Hand-over note after a visit to an aircraft maintenance contractor

The customer services aircraft with the engines off and needs a mobile hydraulic power unit that takes the place of the aircraft's own pumps. A mechanic wheels it up, plugs it in, couples two hoses and works flaps and landing gear. We expect to sell 60 a year.

**Oil.** Mineral oil, 85 L/min up to 140 bar and 55 L/min at 207 bar. If the normal pressure control fails, delivery must stay below 300 bar. The aircraft's return line must not see more than 12 bar. Supply oil is filtered to 5 microns or finer, and can be sampled under pressure. The unit runs on its own 230 litres or on the aircraft's reservoir, as chosen. Oil must not pass 80 °C. Hangars are at 5 to 40 °C.

**Connections.** Aircraft hoses end in 37 degree flare nuts to SAE J514: 1-1/16-12 for pressure, 1-5/16-12 for return. Sockets are 460 V, 60 Hz, three-phase, 63 A. Their phase order differs between hangars, and the pump must never start backwards. Floors are hosed down, so live parts need protection from splashes.

**Size and handling.** With doors shut, at most 2.2 m long, 2.1 m wide and 1.65 m high, whichever way the wheels point. Dry mass is at most 1,300 kg, for the tail lift that moves it between sites. Two people push it on level concrete with 250 N each, and it must hold its place when parked. Two hoses and the supply cord hang on it in coils of up to 25 kg each.

**Cost.** Build cost under $32,000.

**Our shop.** Turning, milling, sawing, laser cutting, tube and sheet bending (folds up to 1,250 mm), spinning, welding and powder coating. Outside we have foundries, forges, plastic and rubber moulders, extruders, platers, and hydraulic and electrical distributors.

---

**What a 63 A socket can drive**

I start with power, because the socket caps it. Delivering 85 L/min at 207 bar would be 85 × 207 / 600 = 29 kW in the oil, or about 33 kW at the shaft. The note doesn't ask for both at once. A 30 kW motor draws 53 A; a 37 kW one would draw about 65 A in proportion, more than the socket gives. So a fixed pump sized for the full flow is out. It would also turn all the unused flow into heat.

I choose a pressure-compensated piston pump of 57 cm³, torque-limited to 160 N·m. At 1,770 rpm and 94% volumetric efficiency it gives 57 × 1.77 × 0.94 = 95 L/min. It holds that up to 160 bar and then strokes back, to about 95 × 160 / 207 = 73 L/min at 207 bar. The shaft takes 160 × 185 rad/s = 29.7 kW. The compensator can go to 241 bar, which leaves 34 bar for losses on the way to a 207 bar aircraft.

Motor and pump are joined by a cast iron bell with a turned register at each end, so neither needs aligning on the frame. Its length adds up: the motor's shaft ends 133 mm from the joint, then come 2 mm of end play, a 27 mm elastomer spider and 56 mm of pump shaft, 218 mm in all. The spider is rated at 400 N·m. The pump's key is the more loaded one: 160 N·m at a radius of 15.9 mm is 10.1 kN, which over 7.94 × 40 mm is 32 MPa in shear.

**Oil from two reservoirs**

A four-way ball valve at the front joins the pump's inlet either to the tank or to the aircraft's return. One quarter turn changes both lines, so they can't be set against each other. The suction line has a 34 mm bore, where 95 L/min runs at 1.7 m/s.

The pump delivers through a flowmeter and check valve into a steel block behind the console. The block holds a needle bypass and a separate relief cartridge at 259 bar, which doesn't depend on the pump's compensator. Oil then passes a 2 micron filter and the outlet valve. The sample valve sits behind a 0.5 mm orifice, so opening it under pressure lets out a thin stream. At 241 bar that is a jet of over 200 m/s, which can pierce skin, so an elbow between orifice and valve breaks it. The 1.7 L/min then fills a 10 mm bore and leaves at about 0.4 m/s.

Returning oil collects in an aluminium block with the thermometer bulb and a 71 °C switch, then passes a 5 micron filter. A 10.3 bar relief vents this block to the tank. The aircraft's return hose screws onto a check valve, which lets oil in but not out. A shut-off valve there, left shut, would cut the aircraft off from the relief; with no valve at all, the bypass would pour oil onto the floor when the hose is off.

Cooling the whole return for 25 kW of throttling would need a far larger cooler. While the pump follows the flow drawn, the heat is mostly its own leakage, about 5 kW by estimate, so I cool only the case drain. That drain rejoins the return. Led to the tank, it would slowly empty the aircraft's reservoir. The cooler's fan has a motor circuit breaker, set to its rated current of about 1 A, because fuses alone would let a stalled fan overheat beside the oil. If it trips, the 71 °C switch still stops the pump.

**Tank beside motor**

The tank could lie flat under the motor, but 230 litres over 1.4 × 1.7 m is only 97 mm deep, and the pump would always stand above its oil. An overhead tank floods the pump, but puts 200 kg of oil above the motor's casing, which ends at 908 mm, and has to come off before the motor can be lifted. I put them side by side in a cabinet 1,480 mm wide and 1,750 mm long. The tank is 580 × 790 × 610 mm outside and 272 litres inside. The pump's inlet is 668 mm above the floor, so it is flooded while the tank holds more than about 137 litres; below that it lifts oil by up to 240 mm at the gauge's lower end.

The cooler stands behind the tank and breathes through the right side. The filters stand in a notch in the roof at the rear, near the hose connections. The switchgear fills a box in the left side. The front has a low deck with two handles, and a console at 45 degrees that the mechanic reads from above.

The frame is welded from 75 mm square tube below and mostly 40 mm above, both with 6 mm walls, and has two heavier rails of 100 × 150 × 10 mm under the motor. An M6 screw gets six pitches of thread in a 6 mm wall, so the panels screw straight into the frame. The casters are rated at 600 kg each. With oil and hoses I expect about 1,370 kg, or 343 kg each on average. They are sprung to keep all four on the floor: if one lost contact, two at opposite corners could carry about 685 kg each, which is above their rating.

**How sixty a year are made**

Nothing here repays press tools. Frame members are sawn to length, and drilled in jigs where they take screws. Panels are laser cut from 2 mm steel, folded where they need lips, and powder coated. The corner between front and deck is 1,480 mm long, beyond our 1,250 mm folds, so I weld it. The console is a flat 3 mm plate welded to the frame for the same reason.

The tank is 3 mm stainless 304, folded and TIG welded, because paint inside it would end up in the oil. The cost aim keeps stainless to the tank with its bosses and covers, and a few small pieces; an all-stainless cabinet would buy nothing that powder coat doesn't give. Tank covers are spun, bosses turned, and the valve blocks cross-drilled from solid. The bell is sand cast with 2 degrees of draft and stock on its registers.

Motor, pump, cooler, filters, valves, gauges, hoses, casters and switchgear are bought with standard faces.

**The front closes late**

The frame is welded and coated with both electrical boxes in it, then gets its casters. The tank, with its selector, and the motor-pump set slide in through the open front. Cooler, valve blocks, filters, hoses and wiring follow, then the side and end panels. The outlet and sample valves are fitted to their steel block on the bench, because their levers need room to swing. Front and deck go on as one welded piece, then roof, handles and hangers.

**Against the hand-over note**

- Flow: met by calculation at the pump, with 85 L/min up to about 179 bar and just over 62 L/min at 241 bar. That allows at least 34 bar of loss on the way to the aircraft; the real loss is to be tested.
- Delivery below 300 bar: the relief is set at 259 bar; its rise at full flow is to be tested.
- Return below 12 bar: nothing between the aircraft and the relief can be shut. The relief is set at 10.3 bar, which leaves 1.7 bar for its rise and the check valve's loss at full flow; both are to be tested.
- Filtration and sampling: filtration met, 2 microns on the supply; sampling under pressure met by calculation with the valve open, at about 0.4 m/s. The first moment of opening, with full pressure behind the ball, is to be tested.
- Reservoirs: met, with 272 litres inside. 230 litres stands level with the upper end of the sight gauge's glass, so a fuller tank can't be read. On the aircraft's oil the pump draws through the check valve and the return filter, so the pressure at its inlet is to be tested at full flow, also with oil at 5 °C, when it is thickest.
- Oil below 80 °C: not shown. The switch stops the motor at 71 °C, but it reads the mixed return after the cooler. If the estimated 5 kW all goes into about 6 L/min of case drain, that oil leaves the pump some 30 K warmer than it came, and passes 80 °C once the inlet is above 50 °C. The case line needs a switch of its own ahead of the cooler, which isn't in the model yet. Cooling in a 40 °C hangar is to be tested.
- Hose threads: met, and the two sizes can't be swapped.
- Supply: current met, 53 A for the motor and about 1 A for the fan out of 63 A. A phase monitor blocks a start in the wrong order; in such a hangar two phases must be swapped before the unit runs, so there it is missed. A 63 A reversing switch ahead of fuses and monitor must do that. The box is full, so its place and a splash-proof handle through the cover have to be worked out.
- Splashes: the terminals of switchgear and console are in two gasketed boxes; to be tested.
- Size: met. Length is about 2.0 m from brake pedal to rear hanger (limit 2.2 m), width about 1.88 m with both casters turned outwards (2.1 m), height 1,499 mm (1,650 mm).
- Dry mass: estimated at 1,093 kg; to be weighed.
- Pushing: at 2% rolling resistance, 1,370 kg needs about 270 N from two people; to be tested. Both swivel casters have brakes; whether these hold the loaded unit when parked isn't shown, and has to be tested.
- Coils: met. A coil weighs 245 N. With 300 N at the end of an arm, its tube sees about 24 MPa, and the steel yields at 235 MPa.
- Cost: not costed. Prices of the bought units and our shop hours have to be added up and compared with $32,000 before release. Standard bought units, coated mild steel and the small cooler serve it.

Some weak spots remain. Throttling the full 25 kW isn't continuous duty: 230 litres takes about 380 kJ/K, so 25 kW of uncooled heat brings it from 25 to 71 °C in about 12 minutes, and much sooner on the aircraft's oil. The pressure connector's bore is only 16 mm, so oil runs there at 7.9 m/s against 5 m/s in the 20 mm drillings. The plug is the only disconnect. The hoses have no clamps, the filler has no neck, and the frame has no lifting points for a hoist. Bell and hubs are made to our own drawings where bought ones might serve.

One of these I don't accept. The hoses need clamps, because a chafed one can burst. They run free of the frame between their ends, so each clamp needs a bracket, and the places for these have to be worked out on the first unit with the hoses under pressure.

The model that follows lacks the clamps, the reversing switch and the case line's temperature switch. Next:

1. Add the clamps. They hold up release, because people could be hurt.
2. Add the reversing switch, which also holds up release.
3. Test the return relief and the check valve together at full flow.
4. Add the temperature switch in the case line, before release.

design.py (build123d, millimetres) builds the pieces and their assembly, and ends with product, the parts list, where each made piece names the folder of its shop programs. Its other words: bodies: what moves as one, the first standing still; joins: how the copies of a body hold; joints: a tree, each at 0 in the pose drawn; stops: copies that meet at the end of a range; rolls: how it runs on the floor; cables: drawn only; order: each copy with the way it comes from, and how far; show: about six seconds of the product at work; along: threaded on before the wire is fixed; in_place: wound, tied or threaded where it sits; carries: the load of its use; yearly: how many are made in a year; spec: the ratings, loads, sizes and flows of such a product; lead: screwed in along its way. Part 1 of 4:

FILE: design.py
"""Mobile hydraulic power unit for aircraft servicing: 30 kW; 95 L/min up to 160 bar, 62 L/min at 241 bar."""

from collections import namedtuple
from math import cos, radians, sin, sqrt, tan

from build123d import *


X, Y, Z, O = Vector(1, 0, 0), Vector(0, 1, 0), Vector(0, 0, 1), Vector(0, 0, 0)
CUT = Mode.SUBTRACT


def circle(radius, count, first=0):
    return [(radius * cos(radians(first + 360 * i / count)), radius * sin(radians(first + 360 * i / count))) for i in range(count)]


# Threads, with the clear bore and the hexagon of a fitting. Ports are SAE J1926-1; their O-ring seat is mouth, depth, angle.
Size = namedtuple("Size", "d pitch length bore af seat", defaults=(0, 0, None))
SAE4 = Size(11.11, 1.27, 9, 5, 14, (12.4, 2.4, 12))  # 7/16-20
SAE8 = Size(19.05, 1.588, 11, 10, 22, (20.6, 2.5, 15))  # 3/4-16
SAE12 = Size(26.99, 2.117, 15, 16, 32, (29.2, 3.3, 15))  # 1-1/16-12
SAE16 = Size(33.34, 2.117, 15, 22, 38, (35.5, 3.3, 15))  # 1-5/16-12
SAE24 = Size(47.63, 2.117, 15, 34, 54, (49.8, 3.3, 15))  # 1-7/8-12
M6, M8, M12 = Size(6, 1, 14), Size(8, 1.25, 18), Size(12, 1.75, 24)
FACE_BOLT = Size(15.875, 2.309, 38.1)  # 5/8-11, as the NEMA C face is tapped
M20, M22, M32 = Size(20, 1.5, 12), Size(22, 1.5, 14), Size(32, 1.5, 12)
FLARE, NUT_GAP, HEXAGON = 16, 2, 12  # SAE J514 37 degree flare: its thread, what a swivel nut leaves of that, a fitting's hexagon
SWIVEL = HEXAGON + NUT_GAP  # from a port's face to the swivel nut on its connector
BULKHEAD, RESTRICTOR, ORIFICE = SAE4._replace(length=30), 26, 0.5  # the orifice passes 1.7 L/min at 241 bar
CLEAR = {5: 5.8, 6: 7.5, 8: 10, 12: 13.5, 16: 17.5}  # the small sizes leave room for a welded frame and its coat
RIVET_HOLE, CLINCH, RIVET_NUT, RIVET_NUT_LENGTH, SQUARE_PLAY = 3.3, 8.7, 11, 20, 0.4

# Cabinet
T, PLATE, HEAVY = 2, 3, 5  # sheet thicknesses
HALF, LENGTH, STEP_END = 740, 1750, 1900
BASE, DECK, ROOF = 280, 1092, 1355
SLOPE_FOOT = 352
SLOPE_HEAD = SLOPE_FOOT + ROOF - DECK
SLOPE = (ROOF - DECK) * sqrt(2)
LIP, ROOF_LIP, RELIEF = 36, 40, 5.5
NOTCH_LEFT, NOTCH_RIGHT, NOTCH_FRONT = -324, 114, 1370
SIGHT_X, SIGHT_Z = 641, 658
HAND_PUMP_X, HAND_PUMP_Z, HAND_PUMP_HOLE = -618, 502, 57
SLOTS = [(HAND_PUMP_X, 741, 318, HAND_PUMP_HOLE), (SIGHT_X, SIGHT_Z, 497, 60)]  # x, z, height, width
GRILLE_AT, GRILLE, GRILLE_HOLE, GRILLE_PITCH, GRILLE_ROWS, GRILLE_ACROSS = (1284, 657), 542, 25.4, 31.75, 19, 16
WINDOW = [(390, 1090), (610, 1090), (610, 1310)]
RATING_AT = (507, 1042)
RATING_SHEET, RIVETS = 1, [(u, v) for u in (-34, 34) for v in (-9, 9)]
HANDLE_Y, HANDLE_PITCH, HANDLE_WIDTH, HANDLE_FOOT = 172, 160, 26, 9
HATCH_AT, HATCH, HATCH_LAP = (-215, 750), (280, 620), 30  # behind the pressure filter's bowl
HATCH_SCREWS = [(HATCH_AT[0] + j * (HATCH[0] + HATCH_LAP) / 2, HATCH_AT[1] + k * 250) for j in (-1, 1) for k in (-1, 1)]
HANGER_HOLE, HANGER_HOLES, KEY_HOLE = 5, (45, 90, 135), 14
HANGER_Z, HANGER_REACH, HANGER_RISE, HANGER_BEND, HANGER_BOLTS = 1060, 167, 267, 80, (-35, -120)

# Frame; sections are width, height, wall
WALL, RAFTER = 6, 20
BEAM, BAR, PILLAR, BEARER = (75, 75, WALL), (40, 40, WALL), (100, 40, WALL), (100, 150, 10)
HANGER, HANGER_LEG = (25, 25, 2), (60, 25, 2.5)
SIDE, REAR = HALF - 2 * T, LENGTH - 2 * T
BED, BEAM_Z, BEAM_X, BAR_X = BASE + 75, BASE + 37.5, SIDE - 37.5, SIDE - 20
FRONT_Y, DECK_Y, MID_Y, PILLAR_X, PILLAR_Y = T + 20, 341, 633, SIDE - 50, REAR - 20
CONSOLE_RAIL_Y, HEAD_Y, BOW_Y = 346, 630.3, 1180  # rails under the console's two edges and the middle of the roof
DECK_Z, ROOF_Z, WAIST_Z, BOX_Z = DECK - T - 20, ROOF - T - 20, 1210, 810
CROSS_Y, COOLER_Y, SHELF_Y = (297, 760, STEP_END - 37.5), (1010, 1600), (1350, 1597)
SILL_SCREWS, ROOF_SCREWS, POST_SCREWS, END_SCREWS = (805, 1592), (827, 1587), (820, 945), (450, 850, 1250)
FRONT_SCREWS, CORNER_SCREW, LIP_SCREW, RAFTER_SCREW = (-279, 279), 885, 324, 181
RAFTER_W = -PLATE - RAFTER / 2

# Casters
WHEEL, TREAD, TRAIL, PAD = 203.2, 64, 155, 20
SWIVELS, RIGIDS = [(x, CROSS_Y[0]) for x in (-571, 571)], [(x, 1635) for x in (-647, 647)]
SWIVEL_BOLTS, RIGID_BOLTS = [[(u, v) for u in (-a, a) for v in (-b, b)] for a, b in ((75, 45), (30, 35))]
CASTER_TOP, YOKE_TOP, PEDAL_PIN, BRAKE = BASE - PAD, 218, Vector(0, -290, 82), 20

# Faces of the cabinet; each sheet lies behind its plane
FRONT, END = Plane.XZ, Plane.XZ.offset(-REAR)
RIGHT, LEFT = Plane.YZ.offset(SIDE + T), Plane.YZ.offset(-SIDE)
CONSOLE = Plane((0, SLOPE_FOOT, DECK), X, Z - Y)

# Doors: hinge line, width, length along the hinge
Door = namedtuple("Door", "at width length")
DOORS = {"Front": Door(Plane((60, 0, 733), X, -Y), 507, 460),
         "Pump": Door(Plane((-24, 208, DECK), X, Z), 348, 228),
         "Filler": Door(Plane((530, 222, DECK), -X, Z), 144, 145)}
LAP, KNUCKLE, PIN_Z, LATCH_IN, LATCH_THROW = 10, 6, 1.5, 55, 9

# Instrument plates, and places on them
PANEL, PANEL_V, PANEL_SCREWS = (360, 305), 181, [(u, v) for u in (-167.5, 167.5) for v in (-140, 140)]
PLATE_GASKET, PLATE_GAP = 2, 1.4  # under the electric plate, free and squeezed
PANEL_AT = [CONSOLE * Pos(u, PANEL_V) for u in (-304, 317)]
ELECTRIC, HYDRAULIC = PANEL_AT[0] * Pos(0, 0, PLATE_GAP + T), PANEL_AT[1] * Pos(0, 0, T)
CONSOLE_BOX, CONSOLE_STRIP_AT, CONSOLE_GLAND = (284, 234, 110), (0, 25), (-90, -70)  # shuts in the electric plate's terminals
CONSOLE_FLOOR = PANEL_AT[0] * Pos(0, 0, T - PLATE - CONSOLE_BOX[2])
LAMPS = [((i - 2.5) * 44.5, 86) for i in range(6)]
START, STOP, EMERGENCY, HOURS, PLATE_EARTH = (-106, 18), (-106, -40), (-22, -82), (-22, 14), (100, -60)
GAUGE, THERMOMETER, BLANKS, GAUGE_VALVE, TEST_PORT = (-82, 67), (-82, -56), [(33, 67), (33, -56)], (105, 50), (135, 72)
THERMOMETER_SCREWS, RING_NUT, GAUGE_CASE, GAUGE_HOLE = circle(58, 3, 90), 8, 100, 102  # EN 837-1 and EN 13190, size 100
FLOWMETER, FLOWMETER_EARS, BYPASS = (-8, 268), [(-65, -31), (65, 31)], (35, 110)
FLOW_PIVOT, FLOW_SWEEP, LEGEND = Vector(0, -18, -10), 70, 1

# Tank, 272 litres
TANK_AT, TANK = Vector(390, 570, BED + 6), Vector(580, 790, 610)
TANK_FRONT, TANK_TOP = TANK_AT.Y - TANK.Y / 2, TANK_AT.Z + TANK.Z
FEET_X, FOOT_BOLTS = (220, 520), (T + 37.5, COOLER_Y[0])
MANHOLES, MANHOLE, LID, LID_RISE, LID_BEND = [(390, 360), (390, 780)], 200, 260, 22, 15
LID_LINE = [(8.5, 0), (22, 0), (MANHOLE / 2, LID_RISE), (LID / 2, LID_RISE)]  # the middle of the sheet
GASKET_SHEET, GASKET, CLAMP_BAR = 5, 3.5, (40, 20)  # the gasket free and squeezed
KEEPER_X, KEEPER_WIDTH, KEEPER_PLAY = 111, 15, (2, 6)  # the play beside and under the clamp bar
DIFFUSER, DIFFUSER_HOLE = (50, 2, 480), 12  # outside, wall, length
FILLER, BREATHER, SPILL, DRAIN = (603, 222), (620, 520), (590, 915), (600, 480)  # the drain is in the floor
BOSS = {SAE8: (40, 18), SAE16: (55, 25), SAE24: (70, 25)}  # outside, height
SELECTOR_AT, SELECTOR_ARM, ELBOW_LEG = Vector(355, 60, 518), 70, 45
SUCTION = (SELECTOR_AT.X, SELECTOR_AT.Z - SELECTOR_ARM - ELBOW_LEG)
RETURN = (SELECTOR_AT.X + SELECTOR_ARM + ELBOW_LEG, SELECTOR_AT.Z)
SIGHT_ENDS, SELECTOR_SCREW, SELECTOR_SQUARE, LEVER, LEVER_Z = (-228.5, 228.5), (26, 26), 14, 8, SELECTOR_AT.Y + 5

# Drive: NEMA 324TC motor face and feet, SAE J744 C two-bolt pump flange
SHAFT_HEIGHT, MOTOR_FEET = 203.2, [(u, w) for u in (-158.75, 158.75) for w in (-133.4, -400.1)]
MOTOR_REGISTER, MOTOR_SHAFT, MOTOR_KEY, MOTOR_PILOT, MOTOR_FACE = 317.5, 53.98, 12.7, 6.35, 6  # the tapped face tops the pilot, and seats on the floor of the adapter's recess
MOTOR_END, END_PLAY, SPIDER = MOTOR_FACE + 127, 2, 27  # the shaft stands 127 out of the tapped face, and ends short of the spider
MOTOR_ENTRY = Vector(-225, 75, -340)  # tapped M32, on top of the terminal box
MOTOR_BOLTS = circle(139.7, 4, 45)
PUMP_REGISTER, PUMP_SHAFT, PUMP_KEY, PUMP_PILOT, PUMP_END, PUMP_BOLTS = 127, 31.75, 7.94, 12.7, 56, (-90.5, 90.5)
ADAPTER = MOTOR_END + END_PLAY + SPIDER + PUMP_END
ADAPTER_FLANGE, ADAPTER_RIM, ADAPTER_NOSE, ADAPTER_WALL, ADAPTER_ROOT, DRAFT = 350, 22, 25, 12, 122, 2
ADAPTER_WINDOW, GUARD_SCREWS, GUARD_ARC, REGISTER_PLAY = (100, 70), (-60, 60), 56, 0.06
HUB, HUB_LENGTH, JAW, JAW_BORE, JAW_ANGLE, HUB_SCREW = 110, 40, 25, 68, 40, 10
DRIVE = Plane((-180, 620, BED + BEARER[1] + SHAFT_HEIGHT), X, -Y)
GUARD = Pos(0, ADAPTER_ROOT, ADAPTER_RIM) * Rot(DRAFT, 0, 0) * Pos(0, 0, 105) * Rot(-90, 0, 0)
PUMP_INLET, PUMP_OUTLET, PUMP_DRAIN = Vector(0, -40, 220), Vector(0, 42, 220), Vector(70, 0, 125)
KNOBS = [Plane((70, 45, 60), z_dir=X), Plane((-105, 55, 90), z_dir=Z)]
COOLER_X, COOLER_BOLT, COOLER_PORTS = 620, 592, [Vector(0, -209, -207), Vector(0, -209, 203)]

# Pressure manifold about the bypass valve's axis
MANIFOLD = CONSOLE * Pos(*BYPASS, -PLATE)
BLOCK_LEFT, BLOCK_RIGHT, BLOCK_HALF, BLOCK_DEEP, P_LEVEL, T_LEVEL, RELIEF_X = -85, 95, 35, 150, -115, -62, 48
METER_X, BLOCK_SCREWS, GALLERY = FLOWMETER[0] - BYPASS[0], [(-51, v) for v in (-24, 24)], 22
CAVITY, CAVITY_DEEP, NOSE_BORE, NOSE_END, RELIEF_NOSE, CHECK_LENGTH = 30, 74, 25, -90, 19, 30
SEAL_BORES, LEAD_IN = (NOSE_BORE, RELIEF_NOSE), 1  # bores that an O-ring enters, and their chamfer
SEAT, SEAT_Z, POPPET, BONNET_END, BONNET_TOP, STEM_TOP, LIFT = 14, -72, 18, -36, 30, 76, 9
STEM, STEM_BORE, STEM_SQUARE, STEM_TAP, STEM_THREAD, CROSS = Size(14, 1.5, 31), 12.5, 9, 13, BONNET_END + 26, 8
BONNET_HEX, NECK, NECK_FOOT, NOSE, SHANK = 40, 26, 19, NOSE_BORE - 0.06, STEM_BORE - 0.06

# Filter bay
SHELF, PORT_Z, RETURN_Z = WAIST_Z + 20 + HEAVY, 1280, 1290
PRESSURE_FILTER, RETURN_FILTER, POLE = Vector(-215, 1680, PORT_Z), Vector(5, 1520, RETURN_Z), (-143, 1411)
FILTER_BOLTS, BOWL, BAY_SCREWS = [(u, v) for u in (-45, 45) for v in (-48, 48)], 100, (1400, 1496)
FILTER_IN, FILTER_OUT, RETURN_NECK, BAY_CABLE = -180, 75, 85, -295
OUTLET, OUTLET_BOLTS = Vector(100, 65, 80), [(u, v) for u in (-13.9, 13.9) for v in (-28.6, 28.6)]  # SAE J518 code 62, 1 inch
RETURN_AT, RETURN_BLOCK = Vector(245, 1690, RETURN_Z), Vector(300, 110, 110)
RETURN_FRONT, PROBE = RETURN_AT.Y - RETURN_BLOCK.Y / 2, RETURN_BLOCK.Y / 2 - 3  # both probes stand in the gallery, downstream of all its inlets
RETURN_PITCH, BULB_X, RETURN_BOLTS, RETURN_GALLERY, RETURN_DROP = 85, -42, [(-125, 36), (125, -36)], 30, 55

# Electrical box, seen from inside
BOX, BOX_DEEP, BOX_PROUD = (980, WAIST_Z - BOX_Z - 40), 205, 25
PANEL_BOARD = Plane((BOX_DEEP - BOX_PROUD - SIDE - T, 1180, (WAIST_Z + BOX_Z) / 2), -Y, -X)
BOX_MOUTH = PANEL_BOARD.offset(BOX_DEEP - T)
RIM, RIM_IN, SEAL_OUT, COVER_LIP, COVER_GASKET, COVER_GAP = 32, 5, 11, 20, 6, 4  # the gasket free and squeezed
COVER_HOLES = [*((u, k * (BOX[1] / 2 + 19)) for u in range(-465, 466, 310) for k in (-1, 1)), *((k * (BOX[0] / 2 + 19), 0) for k in (-1, 1))]
Gear = namedtuple("Gear", "at length width height poles")
GEAR = {"Fuse block": Gear((-300, 60), 120, 150, 80, 3), "Contactor": Gear((-90, 60), 120, 120, 125, 5),
        "Overload relay": Gear((100, 60), 100, 120, 110, 5), "Transformer": Gear((-190, -105), 110, 90, 100, 2),
        "Fan breaker": Gear((0, -105), 95, 54, 90, 3), "Monitor fuses": Gear((110, -105), 80, 54, 60, 3),
        "Phase monitor": Gear((220, -105), 80, 60, 100, 4), "Earth bar": Gear((-370, -105), 40, 80, 20, 5),
        "Terminal strip": Gear((330, 0), 45, 200, 45, 12)}
POWER_GLANDS, CONTROL_GLANDS = [(-430, 60), (220, 60)], [(430, v) for v in range(-120, 121, 60)]
EARTH, COVER_EARTH = (-430, -40), (-420, -100)


def male(size, at=O, way=-Z):
    return {"male": True, "d": size.d, "pitch": size.pitch, "from": Vector(at), "to": Vector(at) + way * size.length}


def female(size, at=O, way=-Z, spare=4):
    return male(size._replace(length=size.length + spare), at, way) | {"male": False}


def nipple(size, z):
    """The thread of a flare that starts at this height."""
    return male(size._replace(length=FLARE), Z * z, Z)


def swivel_nut(size, at=O, way=Z):
    return female(size._replace(length=FLARE - NUT_GAP), at, way, 0)


def port_seat(size, core):
    """Diameters and depths of the O-ring's cone, and of the 45 degree step from there to the core."""
    mouth, deep, angle = size.seat
    foot = mouth - 2 * deep * tan(radians(angle))
    return [(mouth, 0), (foot, deep), (core, deep + (foot - core) / 2)]


def valve_sizes(size):
    """Body width and ball centre of a ball valve."""
    return size.af + 20, 22 + size.af / 2


def place(frame, *at):
    """A point of a local frame, in the product."""
    return (frame * Pos(Vector(*at))).position


# Oil circuit: pump, flowmeter, check valve, manifold with bypass and relief, pressure filter, outlet.
# The pump strokes back to the flow that is drawn, and the bypass is either open or shut, so the heat is in the case drain: that passes
# the cooler and rejoins the return, lest an aircraft's reservoir be emptied. The return filter's bypass keeps the case within 2 bar of the inlet.
PUMP = DRIVE * Pos(0, 0, ADAPTER)
COOLER_AT = Vector(COOLER_X, *GRILLE_AT)
SPILL_LENGTH, METER_OUT, METER_FOOT = 130, 40, BYPASS[1] + BLOCK_HALF + CHECK_LENGTH + NUT_GAP - FLOWMETER[1]
HOSE_BEND, LIGHT_BEND, TUBE_BEND, TUBE_REACH = 150, 110, {SAE16: 45, SAE24: 60}, 90
inlet, outlet, case = (place(PUMP, p) for p in (PUMP_INLET, PUMP_OUTLET, PUMP_DRAIN))
supply, dump = place(MANIFOLD, BLOCK_LEFT, 0, P_LEVEL), place(MANIFOLD, RELIEF_X, BLOCK_HALF, T_LEVEL)
meter, over_meter = (place(CONSOLE, FLOWMETER[0], FLOWMETER[1] + METER_OUT + v, P_LEVEL - PLATE) for v in (0, TUBE_REACH))
cool_in, cool_out = (COOLER_AT + p for p in COOLER_PORTS)
back = [RETURN_AT + (k * RETURN_PITCH, -RETURN_BLOCK.Y / 2, 0) for k in (-1, 0, 1)]  # downstream first: temperature switch, bypass, cooler
vent = RETURN_AT + (RETURN_BLOCK.X / 2 + RETURN_DROP, -RETURN_DROP, 0)
Hose = namedtuple("Hose", "size bend tubes route")  # tubes: how many bends at each end are the end fitting's steel tube
HOSES = {
    "Suction hose": Hose(SAE24, HOSE_BEND, (0, 2), [SELECTOR_AT - X * SELECTOR_ARM, SELECTOR_AT - X * 225, inlet - (0, 125, 128), inlet - Y * 125, inlet]),
    "Pump hose": Hose(SAE16, HOSE_BEND, (1, 1), [outlet, outlet - Y * TUBE_REACH, (-460, outlet.Y - TUBE_REACH, outlet.Z), (-460, over_meter.Y, 900),
                                                 (-460, over_meter.Y, over_meter.Z), over_meter, meter]),
    "Filter hose": Hose(SAE16, HOSE_BEND, (1, 0), [supply, supply - X * TUBE_REACH, supply + (-TUBE_REACH, 290, 0), (PRESSURE_FILTER.X, 1150, PORT_Z),
                                                   PRESSURE_FILTER + Y * FILTER_IN]),
    "Bypass hose": Hose(SAE16, LIGHT_BEND, (0, 0), [dump, dump + (Y + Z) * (RETURN_Z - dump.Z), (dump.X, 800, RETURN_Z), (back[1].X, 1050, RETURN_Z), back[1]]),
    "Case hose": Hose(SAE16, LIGHT_BEND, (1, 0), [case, case + X * TUBE_REACH, (case.X + TUBE_REACH, case.Y, cool_in.Z), (62, 600, cool_in.Z),
                                                  (62, cool_in.Y, cool_in.Z), cool_in]),
    "Cooler hose": Hose(SAE16, LIGHT_BEND, (0, 0), [cool_out, (back[2].X, cool_out.Y, cool_out.Z), (back[2].X, cool_out.Y, RETURN_Z), back[2]]),
    "Spill hose": Hose(SAE16, LIGHT_BEND, (0, 0), [vent - Y * SPILL_LENGTH, (vent.X, 1250, RETURN_Z), (*SPILL, 1230), (*SPILL, TANK_TOP + BOSS[SAE16][1])]),
    "Return hose": Hose(SAE24, HOSE_BEND, (0, 0), [RETURN_FILTER - Y * RETURN_NECK, (RETURN_FILTER.X, 1220, RETURN_Z), (180, 950, 1020), (180, 300, 1020),
                                                   (SELECTOR_AT.X, SELECTOR_AT.Y, 1020), SELECTOR_AT + Z * SELECTOR_ARM]),
}
# Elbows: adjustable stud, size, the leg with the stud, the other leg, and whether that ends in a swivel nut or in a port
ELBOWS = {"Tank elbow": (SAE24, SAE24, ELBOW_LEG, TANK_FRONT - BOSS[SAE24][1] - SWIVEL - SELECTOR_AT.Y, True),
          "Filter elbow": (SAE16, SAE24, RETURN_AT.X - RETURN_BLOCK.X / 2 - RETURN_FILTER.X, RETURN_AT.Y - RETURN_FILTER.Y - RETURN_NECK - SWIVEL, True),
          "Inlet elbow": (SAE16, SAE16, RETURN_DROP, RETURN_DROP, False),
          "Sample elbow": (SAE8, SAE8, ELBOW_LEG, ELBOW_LEG, False)}  # breaks the jet from the orifice
# Stud, flare, body length. The aircraft's pressure hose is a size smaller than its return hose, so the two can't be swapped.
# The return connector is a check valve, which can't be left shut against the aircraft.
OUTSIDE = {"Outlet connector": (SAE16, SAE12, HEXAGON), "Return connector": (SAE16, SAE16, CHECK_LENGTH)}
CONNECTORS = {"Large connector": (SAE24, SAE24, HEXAGON), "Small connector": (SAE8, SAE8, HEXAGON), "Check valve": (SAE16, SAE16, CHECK_LENGTH)}


def hose_ends(route):
    return [(Vector(a), (Vector(b) - Vector(a)).normalized()) for a, b in (route[:2], route[:-3:-1])]

THREADS = {
    "Motor": [*(female(FACE_BOLT._replace(length=24), (u, v, MOTOR_FACE)) for u, v in MOTOR_BOLTS), female(M32, MOTOR_ENTRY, -Y)], "Face bolt": [male(FACE_BOLT)],
    "Pump": [female(SAE24, PUMP_INLET), female(SAE16, PUMP_OUTLET), female(SAE16, PUMP_DRAIN, -X)],
    "Cooler": [female(SAE16, p, X) for p in COOLER_PORTS],
    "Selector": [*(female(SAE24, way * SELECTOR_ARM, -way) for way in (X, -X, Y, -Y)), female(M6, (*SELECTOR_SCREW, SELECTOR_AT.Y - T), spare=0)],
    "Selector rotor": [female(M6, Z * (LEVER_Z + LEVER - 0.5))],
    "Sight gauge": [male(SAE8, Y * v) for v in SIGHT_ENDS],
    "Breather": [male(SAE16)], "Filler plug": [male(SAE24)], "Gallery plug": [male(SAE16)],
    "Restrictor": [male(SAE8), female(SAE8, Z * RESTRICTOR)], "Flare cap": [swivel_nut(SAE8)],
    **{name: [male(stud), nipple(end, body)] for name, (stud, end, body) in CONNECTORS.items()}, **{name: [male(SAE16)] for name in OUTSIDE},
    "Return relief": [male(SAE16), female(SAE16, Z * SPILL_LENGTH)],
    "Relief cartridge": [male(SAE12)], "Gauge tap": [male(SAE4)], "Temperature switch": [male(SAE16)], "Thermometer bulb": [male(SAE8)],
    "Flowmeter": [swivel_nut(SAE16, (0, METER_FOOT, P_LEVEL), Y), female(SAE16, (0, METER_OUT, P_LEVEL), -Y),
                  *(female(M6, (u, v, 0), spare=0) for u, v in FLOWMETER_EARS)],
    "Pressure filter": [female(SAE16, Y * FILTER_IN, Y), *(female(M12, (u, FILTER_OUT, v), -Y, 0) for u, v in OUTLET_BOLTS),
                        *(female(M8, (u, v, SHELF - PORT_Z), Z, 0) for u, v in FILTER_BOLTS)],
    "Return filter": [*(female(SAE24, way * RETURN_NECK, -way) for way in (-Y, Y)), *(female(M8, (u, v, SHELF - RETURN_Z), Z, 0) for u, v in FILTER_BOLTS)],
    **{name: [male(size), female(size, Z * 2 * valve_sizes(size)[1])] for name, size in (("Ball valve", SAE16), ("Small valve", SAE8))},
    "Pressure manifold": [female(SAE16)], "Bypass bonnet": [male(SAE16), female(STEM, Z * BONNET_END, Z, 0)],
    "Bypass stem": [male(STEM._replace(length=STEM_THREAD - BONNET_END), Z * BONNET_END, Z), female(Size(5, 0.8, STEM_TAP), Z * STEM_TOP, spare=0)],
    **{name: [male(M22)] for name in ("Lamp", "Start body", "Stop body", "Emergency body", "Gauge valve", "Pole light")}, "Test port": [male(BULKHEAD)],
    "Rivet nut": [female(M8._replace(length=12), -Z * RIVET_NUT_LENGTH, Z, 0)], "Earth stud": [male(Size(5, 0.8, 11), Z, Z)], "Power gland": [male(M32)], "Control gland": [male(M20)],
    **{name: [female(size._replace(length=RING_NUT), spare=0)] for name, size in (("Ring nut", M22), ("Power gland nut", M32), ("Control gland nut", M20), ("Bulkhead nut", BULKHEAD))},
    **{name: [male(hose.size, at, -way) for at, way in hose_ends(hose.route)] for name, hose in HOSES.items()},
    **{name: [male(stud), (swivel_nut if swivels else female)(size, (b, 0, a), -X)] for name, (stud, size, a, b, swivels) in ELBOWS.items()},
}


# Features

def along(at, way):
    return Plane(Vector(at), z_dir=way)


def rounds(*steps, on=Plane.XY, mode=Mode.ADD):
    """Cylinders (diameter, from, to) along the plane's normal."""
    for d, a, b in steps:
        with Locations(on.offset((a + b) / 2)):
            Cylinder(d / 2, abs(b - a), mode=mode)


def holes(d, points, a=1, b=-25, on=Plane.XY):
    with Locations(*(on * Pos(u, v, (a + b) / 2) for u, v in points)):
        Cylinder(d / 2, abs(b - a), mode=CUT)


def block(x, y, z, r=0, on=Plane.XY, mode=Mode.ADD):
    """A block between limits (one number: so wide, centred), with corners of radius r along z."""
    x, y, z = (s if isinstance(s, tuple) else (-s / 2, s / 2) for s in (x, y, z))
    with BuildSketch(on.offset(z[0])) as s, Locations((sum(x) / 2, sum(y) / 2)):
        RectangleRounded(x[1] - x[0], y[1] - y[0], r) if r else Rectangle(x[1] - x[0], y[1] - y[0])
    extrude(s.sketch, z[1] - z[0], mode=mode)


def prism(points, a, b, r=0, on=Plane.XY, mode=Mode.ADD):
    with BuildSketch(on.offset(a)) as s:
        Polygon(*points, align=None)
        if r:
            fillet(s.vertices(), r)
    extrude(s.sketch, b - a, dir=on.z_dir, mode=mode)


def hexagon(af, a, b, on=Plane.XY, mode=Mode.ADD):
    with BuildSketch(on.offset(a)) as s:
        RegularPolygon(af / 2, 6, major_radius=False)
    extrude(s.sketch, b - a, mode=mode)


def turned(*points, mode=Mode.ADD):
    """A profile of (diameter, z) about Z."""
    with BuildSketch(Plane.XZ) as s:
        Polygon(*((d / 2, z) for d, z in points), align=None)
    revolve(s.sketch, Axis.Z, mode=mode)


def flare(size, on, mode=Mode.ADD):
    """The 37 degree cone beyond a flare's thread, or its seat in a nut."""
    tip = size.bore + 1
    with Locations(on):
        Cone(size.d / 2, tip / 2, (size.d - tip) / 2 / tan(radians(37)), align=(Align.CENTER, Align.CENTER, Align.MIN), mode=mode)


def strip(points, t, r, on):
    """The section of a strip bent along its middle line, with inner radius r."""
    with BuildSketch(on) as s:
        with BuildLine():
            FilletPolyline(*points, radius=r + t / 2)
        trace(line_width=t)
    return s.sketch


def pipe(d, route, r, mode=Mode.ADD):
    with BuildLine() as path:
        FilletPolyline(*route, radius=r)
    with BuildSketch(along(*hose_ends(route)[0])) as s:
        Circle(d / 2)
    sweep(s.sketch, path.wire(), mode=mode)


def threaded(threads):
    for t in threads:
        run = t["to"] - t["from"]
        rounds((t["d"], 0, run.length), on=along(t["from"], run), mode=Mode.ADD if t["male"] else CUT)


def flange(p, q, depth, t=T):
    """Folds the sheet's edge from p to q away from its face, with a relief at each end; the sheet lies to the left."""
    p, q = Vector(p), Vector(q)
    edge, run = Plane(p, Z.cross(q - p), q - p), (q - p).length
    block((-3 * t, 2 * t + 1.5), (-t, 0), (-RELIEF, 0), on=edge, mode=CUT)
    block((-3 * t, 2 * t + 1.5), (-t, 0), (run, run + RELIEF), on=edge, mode=CUT)
    block((-3 * t, 2 * t), (-t, 0), (0, run), on=edge, mode=CUT)
    extrude(strip([(2 * t + 1, -t / 2), (t / 2, -t / 2), (t / 2, -depth)], t, t, edge), run, dir=edge.z_dir)


def trough(length, width, deep):
    """Back and two walls of a box, between its two end plates."""
    y = (width - T) / 2
    extrude(strip([(-y, -deep), (-y, -T / 2), (y, -T / 2), (y, -deep)], T, T, Plane.YZ), length / 2 - T, both=True)


def make_end_plate(width, height, t):
    """Closes a folded trough, and is welded to it all along."""
    with BuildPart() as p:
        with BuildSketch() as s:
            Rectangle(width, height, align=(Align.CENTER, Align.MIN))
            fillet(s.vertices().group_by(Axis.Y)[0], 2 * t)
        extrude(amount=-t)
    return p.part


def tube(section, on, a, b):
    """Cold-formed hollow section along the plane's normal."""
    w, h, wall = section
    block(w, h, (a, b), 2 * wall, on)
    block(w - 2 * wall, h - 2 * wall, (a, b), wall, on, CUT)


def wall_holes(d, out, face, points, wall=WALL):
    """Holes through the wall that lies at this distance along out."""
    for p in points:
        rounds((d, face - wall - 1, face + 1), on=along(p, out), mode=CUT)


ACROSS, LENGTHWISE, UPRIGHT = Plane.YZ, Plane(O, -X, Y), Plane.XY


# Frame

def make_side_rail():
    with BuildPart() as p:
        tube(BEAM, LENGTHWISE, T, STEP_END)
        wall_holes(6, X, 37.5, [Y * y for y in (FRONT_Y, *SILL_SCREWS)])
    return p.part


def make_cross_rail():
    with BuildPart() as p:
        tube(BEAM, ACROSS, 75 - SIDE, SIDE - 75)
    return p.part


def make_front_rail():
    with BuildPart() as p:
        add(make_cross_rail())
        wall_holes(6, -Y, 37.5, [X * x for x in FRONT_SCREWS])
        wall_holes(RIVET_NUT, Z, 37.5, [X * x for x in FEET_X])
    return p.part


def make_cooler_rail():
    with BuildPart() as p:
        add(make_cross_rail())
        wall_holes(RIVET_NUT, Z, 37.5, [X * x for x in (*FEET_X, COOLER_BOLT)])
    return p.part


def make_motor_rail():
    with BuildPart() as p:
        tube(BEARER, LENGTHWISE, CROSS_Y[1] - 55, COOLER_Y[0] + 60)
        wall_holes(CLEAR[16], Z, BEARER[1] / 2, [Y * (DRIVE.origin.Y - w) for _, w in MOTOR_FEET[:2]], BEARER[2])
    return p.part


def make_front_post():
    with BuildPart() as p:
        tube(BAR, UPRIGHT, BED, DECK_Z - 20)
        wall_holes(6, X, 20, [Z * CORNER_SCREW])
    return p.part


def make_mid_post():
    with BuildPart() as p:
        tube(BAR, UPRIGHT, BED, ROOF_Z - 20)
        wall_holes(6, X, 20, [Z * z for z in POST_SCREWS])
        wall_holes(RIVET_NUT, -X, 20, [Z * (HANGER_Z + z) for z in HANGER_BOLTS])
    return p.part


def make_rear_post():
    with BuildPart() as p:
        tube(PILLAR, UPRIGHT, BED, ROOF_Z - 20)
        wall_holes(6, Y, 20, [Z * z for z in END_SCREWS])
        for out, face in ((Y, 20), (-X, 50)):
            wall_holes(RIVET_NUT, out, face, [Z * (HANGER_Z + z) for z in HANGER_BOLTS])
    return p.part


def make_deck_rail():
    with BuildPart() as p:
        tube(BAR, LENGTHWISE, T, MID_Y - 20)
        for out in (X, -X):
            wall_holes(6, out, 20, [Y * LIP_SCREW])
        wall_holes(RIVET_NUT, Z, 20, [Y * (HANDLE_Y + k * HANDLE_PITCH / 2) for k in (-1, 1)])
    return p.part


def make_shelf_rail():
    with BuildPart() as p:
        tube(BAR, ACROSS, 40 - SIDE, SIDE - 40)
    return p.part


def make_console_rail():
    with BuildPart() as p:
        add(make_shelf_rail())
        wall_holes(6, Z, 20, [X * x + Y * (DECK_Y - CONSOLE_RAIL_Y) for x in FRONT_SCREWS])
    return p.part


def make_head_rail():
    with BuildPart() as p:
        tube(BAR, ACROSS, -SIDE, SIDE)
    return p.part


def make_roof_rail():
    with BuildPart() as p:
        tube(BAR, LENGTHWISE, HEAD_Y + 20, REAR)
        wall_holes(6, X, 20, [Y * y for y in ROOF_SCREWS])
    return p.part


def make_waist_rail():
    with BuildPart() as p:
        tube(BAR, LENGTHWISE, MID_Y + 20, REAR - 40)
    return p.part


RAFTER_ENDS = (-T * sqrt(2) - RAFTER_W, (HEAD_Y - 20 - SLOPE_FOOT) * sqrt(2) + RAFTER_W)


def make_rafter():
    with BuildPart() as p:
        block(RAFTER, RAFTER, (-RAFTER, SLOPE + RAFTER), on=LENGTHWISE)
        split(bisect_by=along(Y * RAFTER_ENDS[0], Y + Z))
        split(bisect_by=along(Y * RAFTER_ENDS[1], Z - Y))
        holes(6, [(RAFTER_SCREW, 0)], -RAFTER, RAFTER, ACROSS)
    return p.part


def make_swivel_pad():
    with BuildPart() as p:
        block(180, 130, (0, PAD))
        holes(12, SWIVEL_BOLTS, 0, PAD)
    return p.part


def make_rigid_pad():
    with BuildPart() as p:
        block(110, 130, (0, PAD))
        holes(12, RIGID_BOLTS, 0, PAD)
    return p.part


def make_step():
    with BuildPart() as p:
        block(2 * SIDE, (REAR + T, STEP_END), (-HEAVY, 0), 3)
    return p.part


def make_shelf():
    """Drawn upside down: its x runs to the left."""
    left = 2 * T + HEAVY - NOTCH_LEFT
    with BuildPart() as p:
        block((-RETURN_AT.X - RETURN_BLOCK.X / 2, left), (SHELF_Y[0] - 20, REAR - 1), (-HEAVY, 0))
        flange((left, SHELF_Y[0] - 20), (left, REAR - 1), 80, HEAVY)
        holes(CLINCH, [(y, SHELF - HEAVY - PORT_Z) for y in BAY_SCREWS], left - HEAVY, left, Plane.YZ)
        for at in (PRESSURE_FILTER, RETURN_FILTER):
            holes(BOWL + 4, [(-at.X, at.Y)])
            holes(CLEAR[8], [(u - at.X, v + at.Y) for u, v in FILTER_BOLTS])
        holes(CLEAR[8], [(-RETURN_AT.X - u, RETURN_AT.Y + v) for u, v in RETURN_BOLTS])
        holes(22.5, [(-POLE[0], POLE[1])])
    return p.part


def make_bay_wall():
    left, right, front = NOTCH_LEFT - 1.5 * T, NOTCH_RIGHT + 1.5 * T, NOTCH_FRONT - 1.5 * T
    with BuildPart() as p:
        extrude(strip([(left, REAR - 1), (left, front), (right, front), (right, RETURN_FRONT - 3)], T, T, Plane.XY), ROOF - 2 * T - 2 - SHELF, dir=Z)
        block((left - T, left + 14), (front - T, REAR), (0, HEAVY + 1), mode=CUT)
        holes(CLEAR[6], [(y, PORT_Z - SHELF) for y in BAY_SCREWS], left - T, left + T, Plane.YZ)
        for at, d in ((PRESSURE_FILTER, 52), (RETURN_FILTER, 70), (BAY_GLAND.position, M20.d + 0.5)):
            holes(d, [(at.X, at.Z - SHELF)], -front - T, -front + T, Plane.XZ)
    return p.part


# Cabinet

def door_opening(name, face):
    """The opening leaves a lap for the door and a tongue for the latch's bolt."""
    at, width, length = DOORS[name]
    x, y, tongue, hinge = LAP - width, length / 2 - LAP, LATCH_IN - 25 - width, KNUCKLE / 2 + 0.5
    prism([(hinge, -y), (hinge, y), (x, y), (x, 20), (tongue, 20), (tongue, -20), (x, -20), (x, -y)], -T, 0, 2,
          Plane(face.location.inverse() * at.location), CUT)


def make_front_panel():  # welded to the deck along their corner, which is longer than the brake
    top = DECK - T
    with BuildPart() as p:
        block(2 * HALF, (BASE, top), (-T, 0))
        flange((HALF, BASE), (HALF, top - RELIEF), LIP)
        flange((-HALF, top - RELIEF), (-HALF, BASE), LIP)
        prism([(DECK - 5, -4.7), (DECK - 45, -44.7), (DECK, -44.7)], -HALF, HALF, on=Plane.YZ, mode=CUT)
        with BuildSketch():
            for x, z, height, width in SLOTS:
                with Locations((x, z)):
                    SlotOverall(height, width, rotation=90)
        extrude(amount=-T, mode=CUT)
        holes(HAND_PUMP_HOLE, [(HAND_PUMP_X, HAND_PUMP_Z)])
        holes(44, [(SELECTOR_AT.X, SELECTOR_AT.Z)])
        holes(CLEAR[6], [*((x, BEAM_Z) for x in FRONT_SCREWS), (SELECTOR_AT.X + SELECTOR_SCREW[0], SELECTOR_AT.Z + SELECTOR_SCREW[1])])
        holes(CLEAR[6], [(z, -FRONT_Y) for z in (BEAM_Z, CORNER_SCREW)], -HALF, HALF, Plane.YZ)
        door_opening("Front", FRONT)
    return p.part


def make_deck():
    end = SLOPE_FOOT - 0.5
    with BuildPart() as p:
        block(2 * HALF, (0, end), (-T, 0))
        flange((HALF, RELIEF), (HALF, end), LIP)
        flange((-HALF, end), (-HALF, RELIEF), LIP)
        prism([(4.8, -4.5), (45.3, -45), (0, -45)], -HALF, HALF, on=Plane.YZ, mode=CUT)
        holes(CLEAR[6], [(x, DECK_Y) for x in FRONT_SCREWS])
        holes(CLEAR[6], [(LIP_SCREW, DECK_Z - DECK)], -HALF, HALF, Plane.YZ)
        holes(CLEAR[8], [(x, HANDLE_Y + k * HANDLE_PITCH / 2) for x in (-BAR_X, BAR_X) for k in (-1, 1)])
        for name in ("Pump", "Filler"):
            door_opening(name, Plane.XY.offset(DECK))
    return p.part


def make_console():  # a flat plate welded to the frame; flanges along it would be longer than the brake
    with BuildPart() as p:
        block(2 * SIDE, (0.2, SLOPE), (-PLATE, 0))
        for at, opening in zip(PANEL_AT, ((CONSOLE_BOX[0] - 14, CONSOLE_BOX[1] - 14), (PANEL[0] - 44, PANEL[1] - 44))):
            block(*opening, (-PLATE, 0), 15, Plane((at.position.X, PANEL_V, 0)), CUT)
            holes(CLINCH, [(at.position.X + u, PANEL_V + v) for u, v in PANEL_SCREWS])
        holes(76, [FLOWMETER])
        holes(BONNET_HEX + 8, [BYPASS])
        holes(CLEAR[6], [(at[0] + u, at[1] + v) for at, points in ((FLOWMETER, FLOWMETER_EARS), (BYPASS, BLOCK_SCREWS)) for u, v in points])
    return p.part


def make_roof():  # the bay wall closes the front of the notch, in place of a flange
    front, left, right = SLOPE_HEAD + 2.2, NOTCH_LEFT, NOTCH_RIGHT
    with BuildPart() as p:
        block(2 * HALF, (front, LENGTH), (-T, 0))
        block((left, right), (NOTCH_FRONT, LENGTH), (-T, 0), mode=CUT)
        flange((HALF, front), (HALF, LENGTH - RELIEF), ROOF_LIP)
        flange((-HALF, LENGTH - RELIEF), (-HALF, front), ROOF_LIP)
        flange((HALF - RELIEF, LENGTH), (right, LENGTH), ROOF_LIP)
        flange((left - RELIEF, LENGTH), (RELIEF - HALF, LENGTH), ROOF_LIP)
        flange((left, NOTCH_FRONT + RELIEF), (left, LENGTH - RELIEF), ROOF_LIP)
        flange((right, RETURN_FRONT - 3), (right, NOTCH_FRONT + RELIEF), ROOF_LIP)
        for k in (-1, 1):
            holes(CLEAR[6], [(y, ROOF_Z - ROOF) for y in ROOF_SCREWS], k * SIDE, k * HALF, Plane.YZ)
    return p.part


RAFTER_AT = place(CONSOLE, 0, RAFTER_SCREW, RAFTER_W)
SIDE_HOLES = [*((y, BEAM_Z) for y in SILL_SCREWS), (RAFTER_AT.Y, RAFTER_AT.Z)]
CORNER_HOLES = [(FRONT_Y, BEAM_Z), (FRONT_Y, CORNER_SCREW), (LIP_SCREW, DECK_Z)]
ROOF_HOLES, POST_HOLES = [(y, ROOF_Z) for y in ROOF_SCREWS], [(MID_Y, z) for z in POST_SCREWS]
END_HOLES = [(x, z) for x in (-PILLAR_X, PILLAR_X) for z in END_SCREWS]


def side_sheet():
    prism([(2 * T, BASE), (REAR + T, BASE), (REAR + T, ROOF - 2 * T), (SLOPE_HEAD, ROOF - 2 * T), (SLOPE_FOOT, DECK - 2 * T), (2 * T, DECK - 2 * T)], -T, 0)
    holes(CLEAR[6], SIDE_HOLES + CORNER_HOLES + ROOF_HOLES)

def make_right_panel():
    with BuildPart() as p:
        side_sheet()
        holes(CLEAR[6], POST_HOLES)
        holes(RIVET_HOLE, [(RATING_AT[0] + u, RATING_AT[1] + v) for u, v in RIVETS])
        prism(WINDOW, -T, 0, 20, mode=CUT)
        block(GRILLE, GRILLE, (-T, 0), 1, Plane((*GRILLE_AT, 0)), CUT)
    return p.part


def make_left_panel():
    with BuildPart() as p:
        side_sheet()
        holes(CLEAR[8], [(y, HANGER_Z + z) for y in (MID_Y, PILLAR_Y) for z in HANGER_BOLTS])
        block(*around(RIM + 2), (-T, 0), 5, Plane((PANEL_BOARD.origin.Y, PANEL_BOARD.origin.Z, 0)), CUT)
    return p.part


CORD_AT = (-500, 700)


def make_end_panel():
    with BuildPart() as p:
        block(2 * SIDE, (BED + HEAVY + 0.5, ROOF - 2 * T), (-T, 0))
        block((NOTCH_LEFT, NOTCH_RIGHT), (SHELF - HEAVY, ROOF + 10), (-T, 0), 5, mode=CUT)
        holes(CLEAR[6], END_HOLES)
        holes(CLEAR[8], [(PILLAR_X, HANGER_Z + z) for z in HANGER_BOLTS])
        holes(48, [(back[2].X, RETURN_Z)])
        holes(M32.d + 0.5, [CORD_AT])
        block(*HATCH, (-T, 0), 15, Plane((*HATCH_AT, 0)), CUT)
        holes(CLINCH, HATCH_SCREWS)
        with BuildSketch(), Locations((300, 720)), GridLocations(210, 30, 3, 12):
            SlotOverall(180, 10)
        extrude(amount=-T, mode=CUT)
    return p.part


def make_filter_hatch():
    with BuildPart() as p:
        block(*(size + 2 * HATCH_LAP for size in HATCH), (-T, 0), 8, Plane((*HATCH_AT, 0)))
        holes(CLEAR[6], HATCH_SCREWS)
    return p.part


def make_grille():
    with BuildPart() as p:
        with BuildSketch():
            Rectangle(GRILLE + 30, GRILLE + 30)
            for odd in (0, 1):
                with GridLocations(GRILLE_PITCH, GRILLE_PITCH * sqrt(3), GRILLE_ACROSS + odd, (GRILLE_ROWS + 1) // 2 - odd):
                    Circle(GRILLE_HOLE / 2, mode=CUT)
        extrude(amount=-T)
    return p.part


def make_rating_plate():
    with BuildPart() as p:
        block(80, 30, (0, RATING_SHEET), 3)
        holes(RIVET_HOLE, RIVETS)
    return p.part


def make_door(name):
    _, width, length = DOORS[name]
    with BuildPart() as p:
        block((-width, -KNUCKLE / 2 - 0.5), length, (0, T), 4)
        for x, y in (((-21.3, 28.1), 42.2), ((-31, 0), 26)):  # the latch's body, and a notch that passes its bolt
            block(x, y, (0, T), 1, Plane((LATCH_IN - width, 0, 0)), CUT)
    return p.part


def make_hinge_leaf(name, fixed):
    length = DOORS[name].length - 2 * LAP - 6
    count, pin = int(length / 40) * 2 + 1, Plane((0, 0, PIN_Z), z_dir=Y)
    pitch = length / count
    with BuildPart() as p:
        block((1.5, 24), length, (-T - 1.5, -T)) if fixed else block((-15, -3.5), length, (-1.5, 0))
        for i in range(not fixed, count, 2):
            y = (i * pitch - length / 2 + 0.15, (i + 1) * pitch - length / 2 - 0.15)
            rounds((KNUCKLE, *y), on=pin)
            block((1.5, 2.9), y, (-T, PIN_Z)) if fixed else block((-3.5, 0), y, (-1.5, 0))
        rounds((2.5 if fixed else 2.7, -length / 2, length / 2), on=pin, mode=Mode.ADD if fixed else CUT)
    return p.part


def make_latch_housing():
    with BuildPart() as p:
        block(66, 52, (T, T + 2), 3)
        block((-21, 27.8), 41.6, (-14, T), 1)
        for k in (-1, 1):
            prism([(k * 20.8, 0), (k * 21.7, 0), (k * 20.8, -4)], -10, 16, on=Plane.YZ)
        block((-19.5, 26.3), 38.6, (-12.5, T + 2), mode=CUT)
        block((-21, -19), 24.4, (-8.2, -T), mode=CUT)
    return p.part


def make_latch_slider():
    with BuildPart() as p:
        block((-19.5, 26.3 - LATCH_THROW), 38.2, (-12.3, T + 1.5))
        block((-13, 11), 28, (-9, T + 1.5), 3, mode=CUT)
        prism([(-19.5, -8), (-24, -8), (-30.5, -T - 1.5), (-30.5, -T - 1), (-19.5, -T - 1)], -12, 12, on=Plane.XZ)
    return p.part


def make_handle():
    half = [(56, 0), (95, 0), (95, HANDLE_FOOT), (68, HANDLE_FOOT), (56, 46)]
    with BuildPart() as p:
        with BuildSketch() as s:
            Polygon(*half, *((-u, v) for u, v in half[::-1]), (-46, 34), (46, 34), align=None)
            fillet(s.vertices().group_by(Axis.Y)[-1], 18)
            fillet(s.vertices().filter_by_position(Axis.Y, 33.9, 34.1).filter_by_position(Axis.X, -47, 47), 8)
            fillet([v for v in s.vertices() if v.Y == HANDLE_FOOT], 5.5)
        extrude(amount=HANDLE_WIDTH / 2, both=True)
        holes(CLEAR[8], [(k * HANDLE_PITCH / 2, 0) for k in (-1, 1)], 0, -HANDLE_FOOT, Plane.XZ)
    return p.part


def make_hanger():
    w, h, wall = HANGER
    with BuildPart() as p:
        with BuildLine() as path:
            FilletPolyline(O, (HANGER_REACH, 0, 0), (HANGER_REACH, 0, HANGER_RISE), radius=HANGER_BEND)
        with BuildSketch(Plane.YZ):
            RectangleRounded(w, h, 2 * wall)
            RectangleRounded(w - 2 * wall, h - 2 * wall, wall, mode=CUT)
        sweep(path=path.wire())
        holes(HANGER_HOLE, [(HANGER_REACH, HANGER_RISE - z) for z in HANGER_HOLES], -h, h, Plane.XZ)
    return p.part


def make_hanger_leg():
    with BuildPart() as p:
        tube(HANGER_LEG, UPRIGHT, -146, -HANGER[1] / 2)
        for d, out in ((CLEAR[8], -X), (KEY_HOLE, X)):
            wall_holes(d, out, HANGER_LEG[0] / 2, [Z * z for z in HANGER_BOLTS])
    return p.part


def make_instrument_plate(openings):
    with BuildPart() as p:
        block(*PANEL, (-T, 0), 6)
        for d, points in [(CLEAR[6], PANEL_SCREWS), *openings]:
            holes(d, points)
    return p.part


def make_electric_plate():  # IEC 60947-5-1 holes of 22.5
    return make_instrument_plate([(22.5, [*LAMPS, START, STOP, EMERGENCY]), (51, [HOURS])])


def make_plate_gasket():
    with BuildPart() as p:
        block(*PANEL, (0, PLATE_GASKET), 6)
        block(PANEL[0] - 40, PANEL[1] - 40, (0, PLATE_GASKET), 10, mode=CUT)
        holes(CLEAR[6], PANEL_SCREWS, 0, PLATE_GASKET)
    return p.part


def make_console_box():  # drawn from behind
    with BuildPart() as p:
        trough(*CONSOLE_BOX)
        holes(CLEAR[5], [(v - CONSOLE_STRIP_AT[0], CONSOLE_STRIP_AT[1]) for _, v in gear_screws("Terminal strip")])
        holes(M20.d + 0.5, [(-CONSOLE_GLAND[0], CONSOLE_GLAND[1])])
    return p.part


def make_console_box_end():
    return make_end_plate(*CONSOLE_BOX[1:], T)


def make_hydraulic_plate():
    return make_instrument_plate([(GAUGE_HOLE, [GAUGE, THERMOMETER]), (70, BLANKS), (22.5, [GAUGE_VALVE]), (11.5, [TEST_PORT]),
                                  (CLEAR[5], [(THERMOMETER[0] + u, THERMOMETER[1] + v) for u, v in THERMOMETER_SCREWS])])


# Electrical box

def gear_screws(name):
    return [(0, k * (GEAR[name].width / 2 + 10)) for k in (-1, 1)]


def make_box():
    """Drawn from behind: its x runs the other way from the panel board's."""
    with BuildPart() as p:
        trough(*BOX, BOX_DEEP)
        screws = [(GEAR[n].at[0] + u, GEAR[n].at[1] + v) for n in GEAR for u, v in gear_screws(n)]
        for d, points in ((M32.d + 0.5, POWER_GLANDS), (M20.d + 0.5, CONTROL_GLANDS), (CLEAR[5], [*screws, EARTH])):
            holes(d, [(-u, v) for u, v in points])
    return p.part


def make_box_end():
    return make_end_plate(BOX[1], BOX_DEEP, T)


def around(margin):
    """Length and height of an outline this far outside the box."""
    return [size + 2 * margin for size in BOX]


def make_box_rim():
    with BuildPart() as p:
        block(*around(RIM), (0, T), 5)
        block(*around(-RIM_IN), (0, T), 5, mode=CUT)
        holes(CLINCH, COVER_HOLES, 0, T)
    return p.part


def make_cover_gasket():
    with BuildPart() as p:
        block(*around(SEAL_OUT), (-COVER_GASKET, 0), 10)
        block(*around(-RIM_IN), (-COVER_GASKET, 0), 5, mode=CUT)
    return p.part


def make_box_cover():
    """Its lips shed water and give a grip; it hangs on the rim by the upper one while its screws are out."""
    x, y = (size / 2 for size in around(RIM + 0.5 + T))
    with BuildPart() as p:
        block(2 * x, 2 * y, (-T, 0))
        for k in (-1, 1):
            flange((k * x, k * (RELIEF - y)), (k * x, k * (y - RELIEF)), COVER_LIP)
            flange((k * (x - RELIEF), k * y), (k * (RELIEF - x), k * y), COVER_LIP)
        holes(CLEAR[6], COVER_HOLES)
    return p.part


def terminal(name, end, pole):
    """The top of a terminal on the line (-1) or load (1) end of a piece of switchgear."""
    g = GEAR[name]
    return Vector(end * (g.length / 2 - 7), (pole + 0.5) * g.width / g.poles - g.width / 2, g.height * 0.6 + 3)


def make_gear(name):
    g = GEAR[name]
    with BuildPart() as p:
        block(min(g.length, 38), g.width + 40, (0, 4))
        block(g.length, g.width, (0, g.height * 0.6))
        block(g.length - 28, g.width, (0, g.height))
        with Locations(*(terminal(name, end, i) - Z * 1.5 for end in (-1, 1) for i in range(g.poles))):
            Cylinder(4, 3)
        holes(CLEAR[5], gear_screws(name), 0, 4)
    return p.part


def make_gland(size, cable):
    with BuildPart() as p:
        threaded([male(size)])
        hexagon(size.d + 4, 0, 6)
        rounds((size.d + 2, 6, size.d))
        rounds((cable, -size.length, size.d), mode=CUT)
    return p.part


def make_ring_nut(size, af=None):
    with BuildPart() as p:
        hexagon(af or size.d + 5, -RING_NUT, 0)
        rounds((size.d, -RING_NUT, 0), mode=CUT)
    return p.part


def make_plug():
    with BuildPart() as p:
        rounds((95, 0, 110), (75, 110, 190), (45, 190, 225))
        block(95, (-47.5, 0), (0, 110))
        rounds((70, 0, 60), mode=CUT)
        with Locations(Z * 35), PolarLocations(19, 4):
            Cylinder(5, 50)
    return p.part


# Tank

def tank_holes(*openings, on=Plane.XY, a=1, b=-25):
    for size, points in openings:
        holes(size.bore + 6, points, a, b, on)


def make_tank_body():
    y, z = (TANK.Y - PLATE) / 2, TANK.Z - PLATE
    front = Plane.XZ.offset(TANK.Y / 2).shift_origin((-TANK_AT.X, -TANK.Y / 2, -TANK_AT.Z))
    with BuildPart() as p:
        extrude(strip([(-y, z), (-y, PLATE / 2), (y, PLATE / 2), (y, z)], PLATE, PLATE, Plane.YZ), TANK.X / 2 - PLATE, both=True)
        tank_holes((SAE24, [SUCTION, RETURN]), (SAE8, [(SIGHT_X, SIGHT_Z + v) for v in SIGHT_ENDS]), on=front)
        tank_holes((SAE8, [DRAIN]), on=Plane((-TANK_AT.X, -TANK_AT.Y, PLATE)))
    return p.part


def make_tank_side():
    return make_end_plate(TANK.Y, TANK.Z - PLATE, PLATE)


def make_tank_top():
    product_axes = Plane((-TANK_AT.X, -TANK_AT.Y, 0))
    with BuildPart() as p:
        block(TANK.X, TANK.Y, (-PLATE, 0))
        holes(MANHOLE, MANHOLES, on=product_axes)
        tank_holes((SAE24, [FILLER]), (SAE16, [BREATHER, SPILL]), on=product_axes)
    return p.part


def make_tank_foot():
    with BuildPart() as p:
        block(50, (FOOT_BOLTS[0] - 22, FOOT_BOLTS[1] + 22), (0, TANK_AT.Z - BED))
        holes(CLEAR[8], [(0, y) for y in FOOT_BOLTS], 0, 6)
    return p.part


def make_boss(size):
    d, h = BOSS[size]
    with BuildPart() as p:
        turned((size.d, 0), (d, 0), (d, h - 1), (d - 2, h), *((seat, h - deep) for seat, deep in port_seat(size, size.d)))
    return p.part


def make_diffuser():
    d, wall, length = DIFFUSER
    with BuildPart() as p:
        rounds((d, 0, length))
        rounds((d - 2 * wall, 0, length), mode=CUT)
        holes(DIFFUSER_HOLE, [(0, length - 30 * i) for i in range(1, 9)], 0, d, Plane.XZ)
    return p.part


def make_tank_lid():
    with BuildPart() as p:
        revolve(strip(LID_LINE, T, LID_BEND, Plane.XZ), Axis.Z)
    return p.part


def make_lid_gasket():
    with BuildPart() as p:
        rounds((LID, 0, GASKET_SHEET))
        holes(MANHOLE + 8, [(0, 0)], 0, GASKET_SHEET)
    return p.part


def make_clamp_bar():
    with BuildPart() as p:
        block(MANHOLE + 40, CLAMP_BAR[0], (-CLAMP_BAR[1], 0))
        holes(16, [(0, 0)])
    return p.part
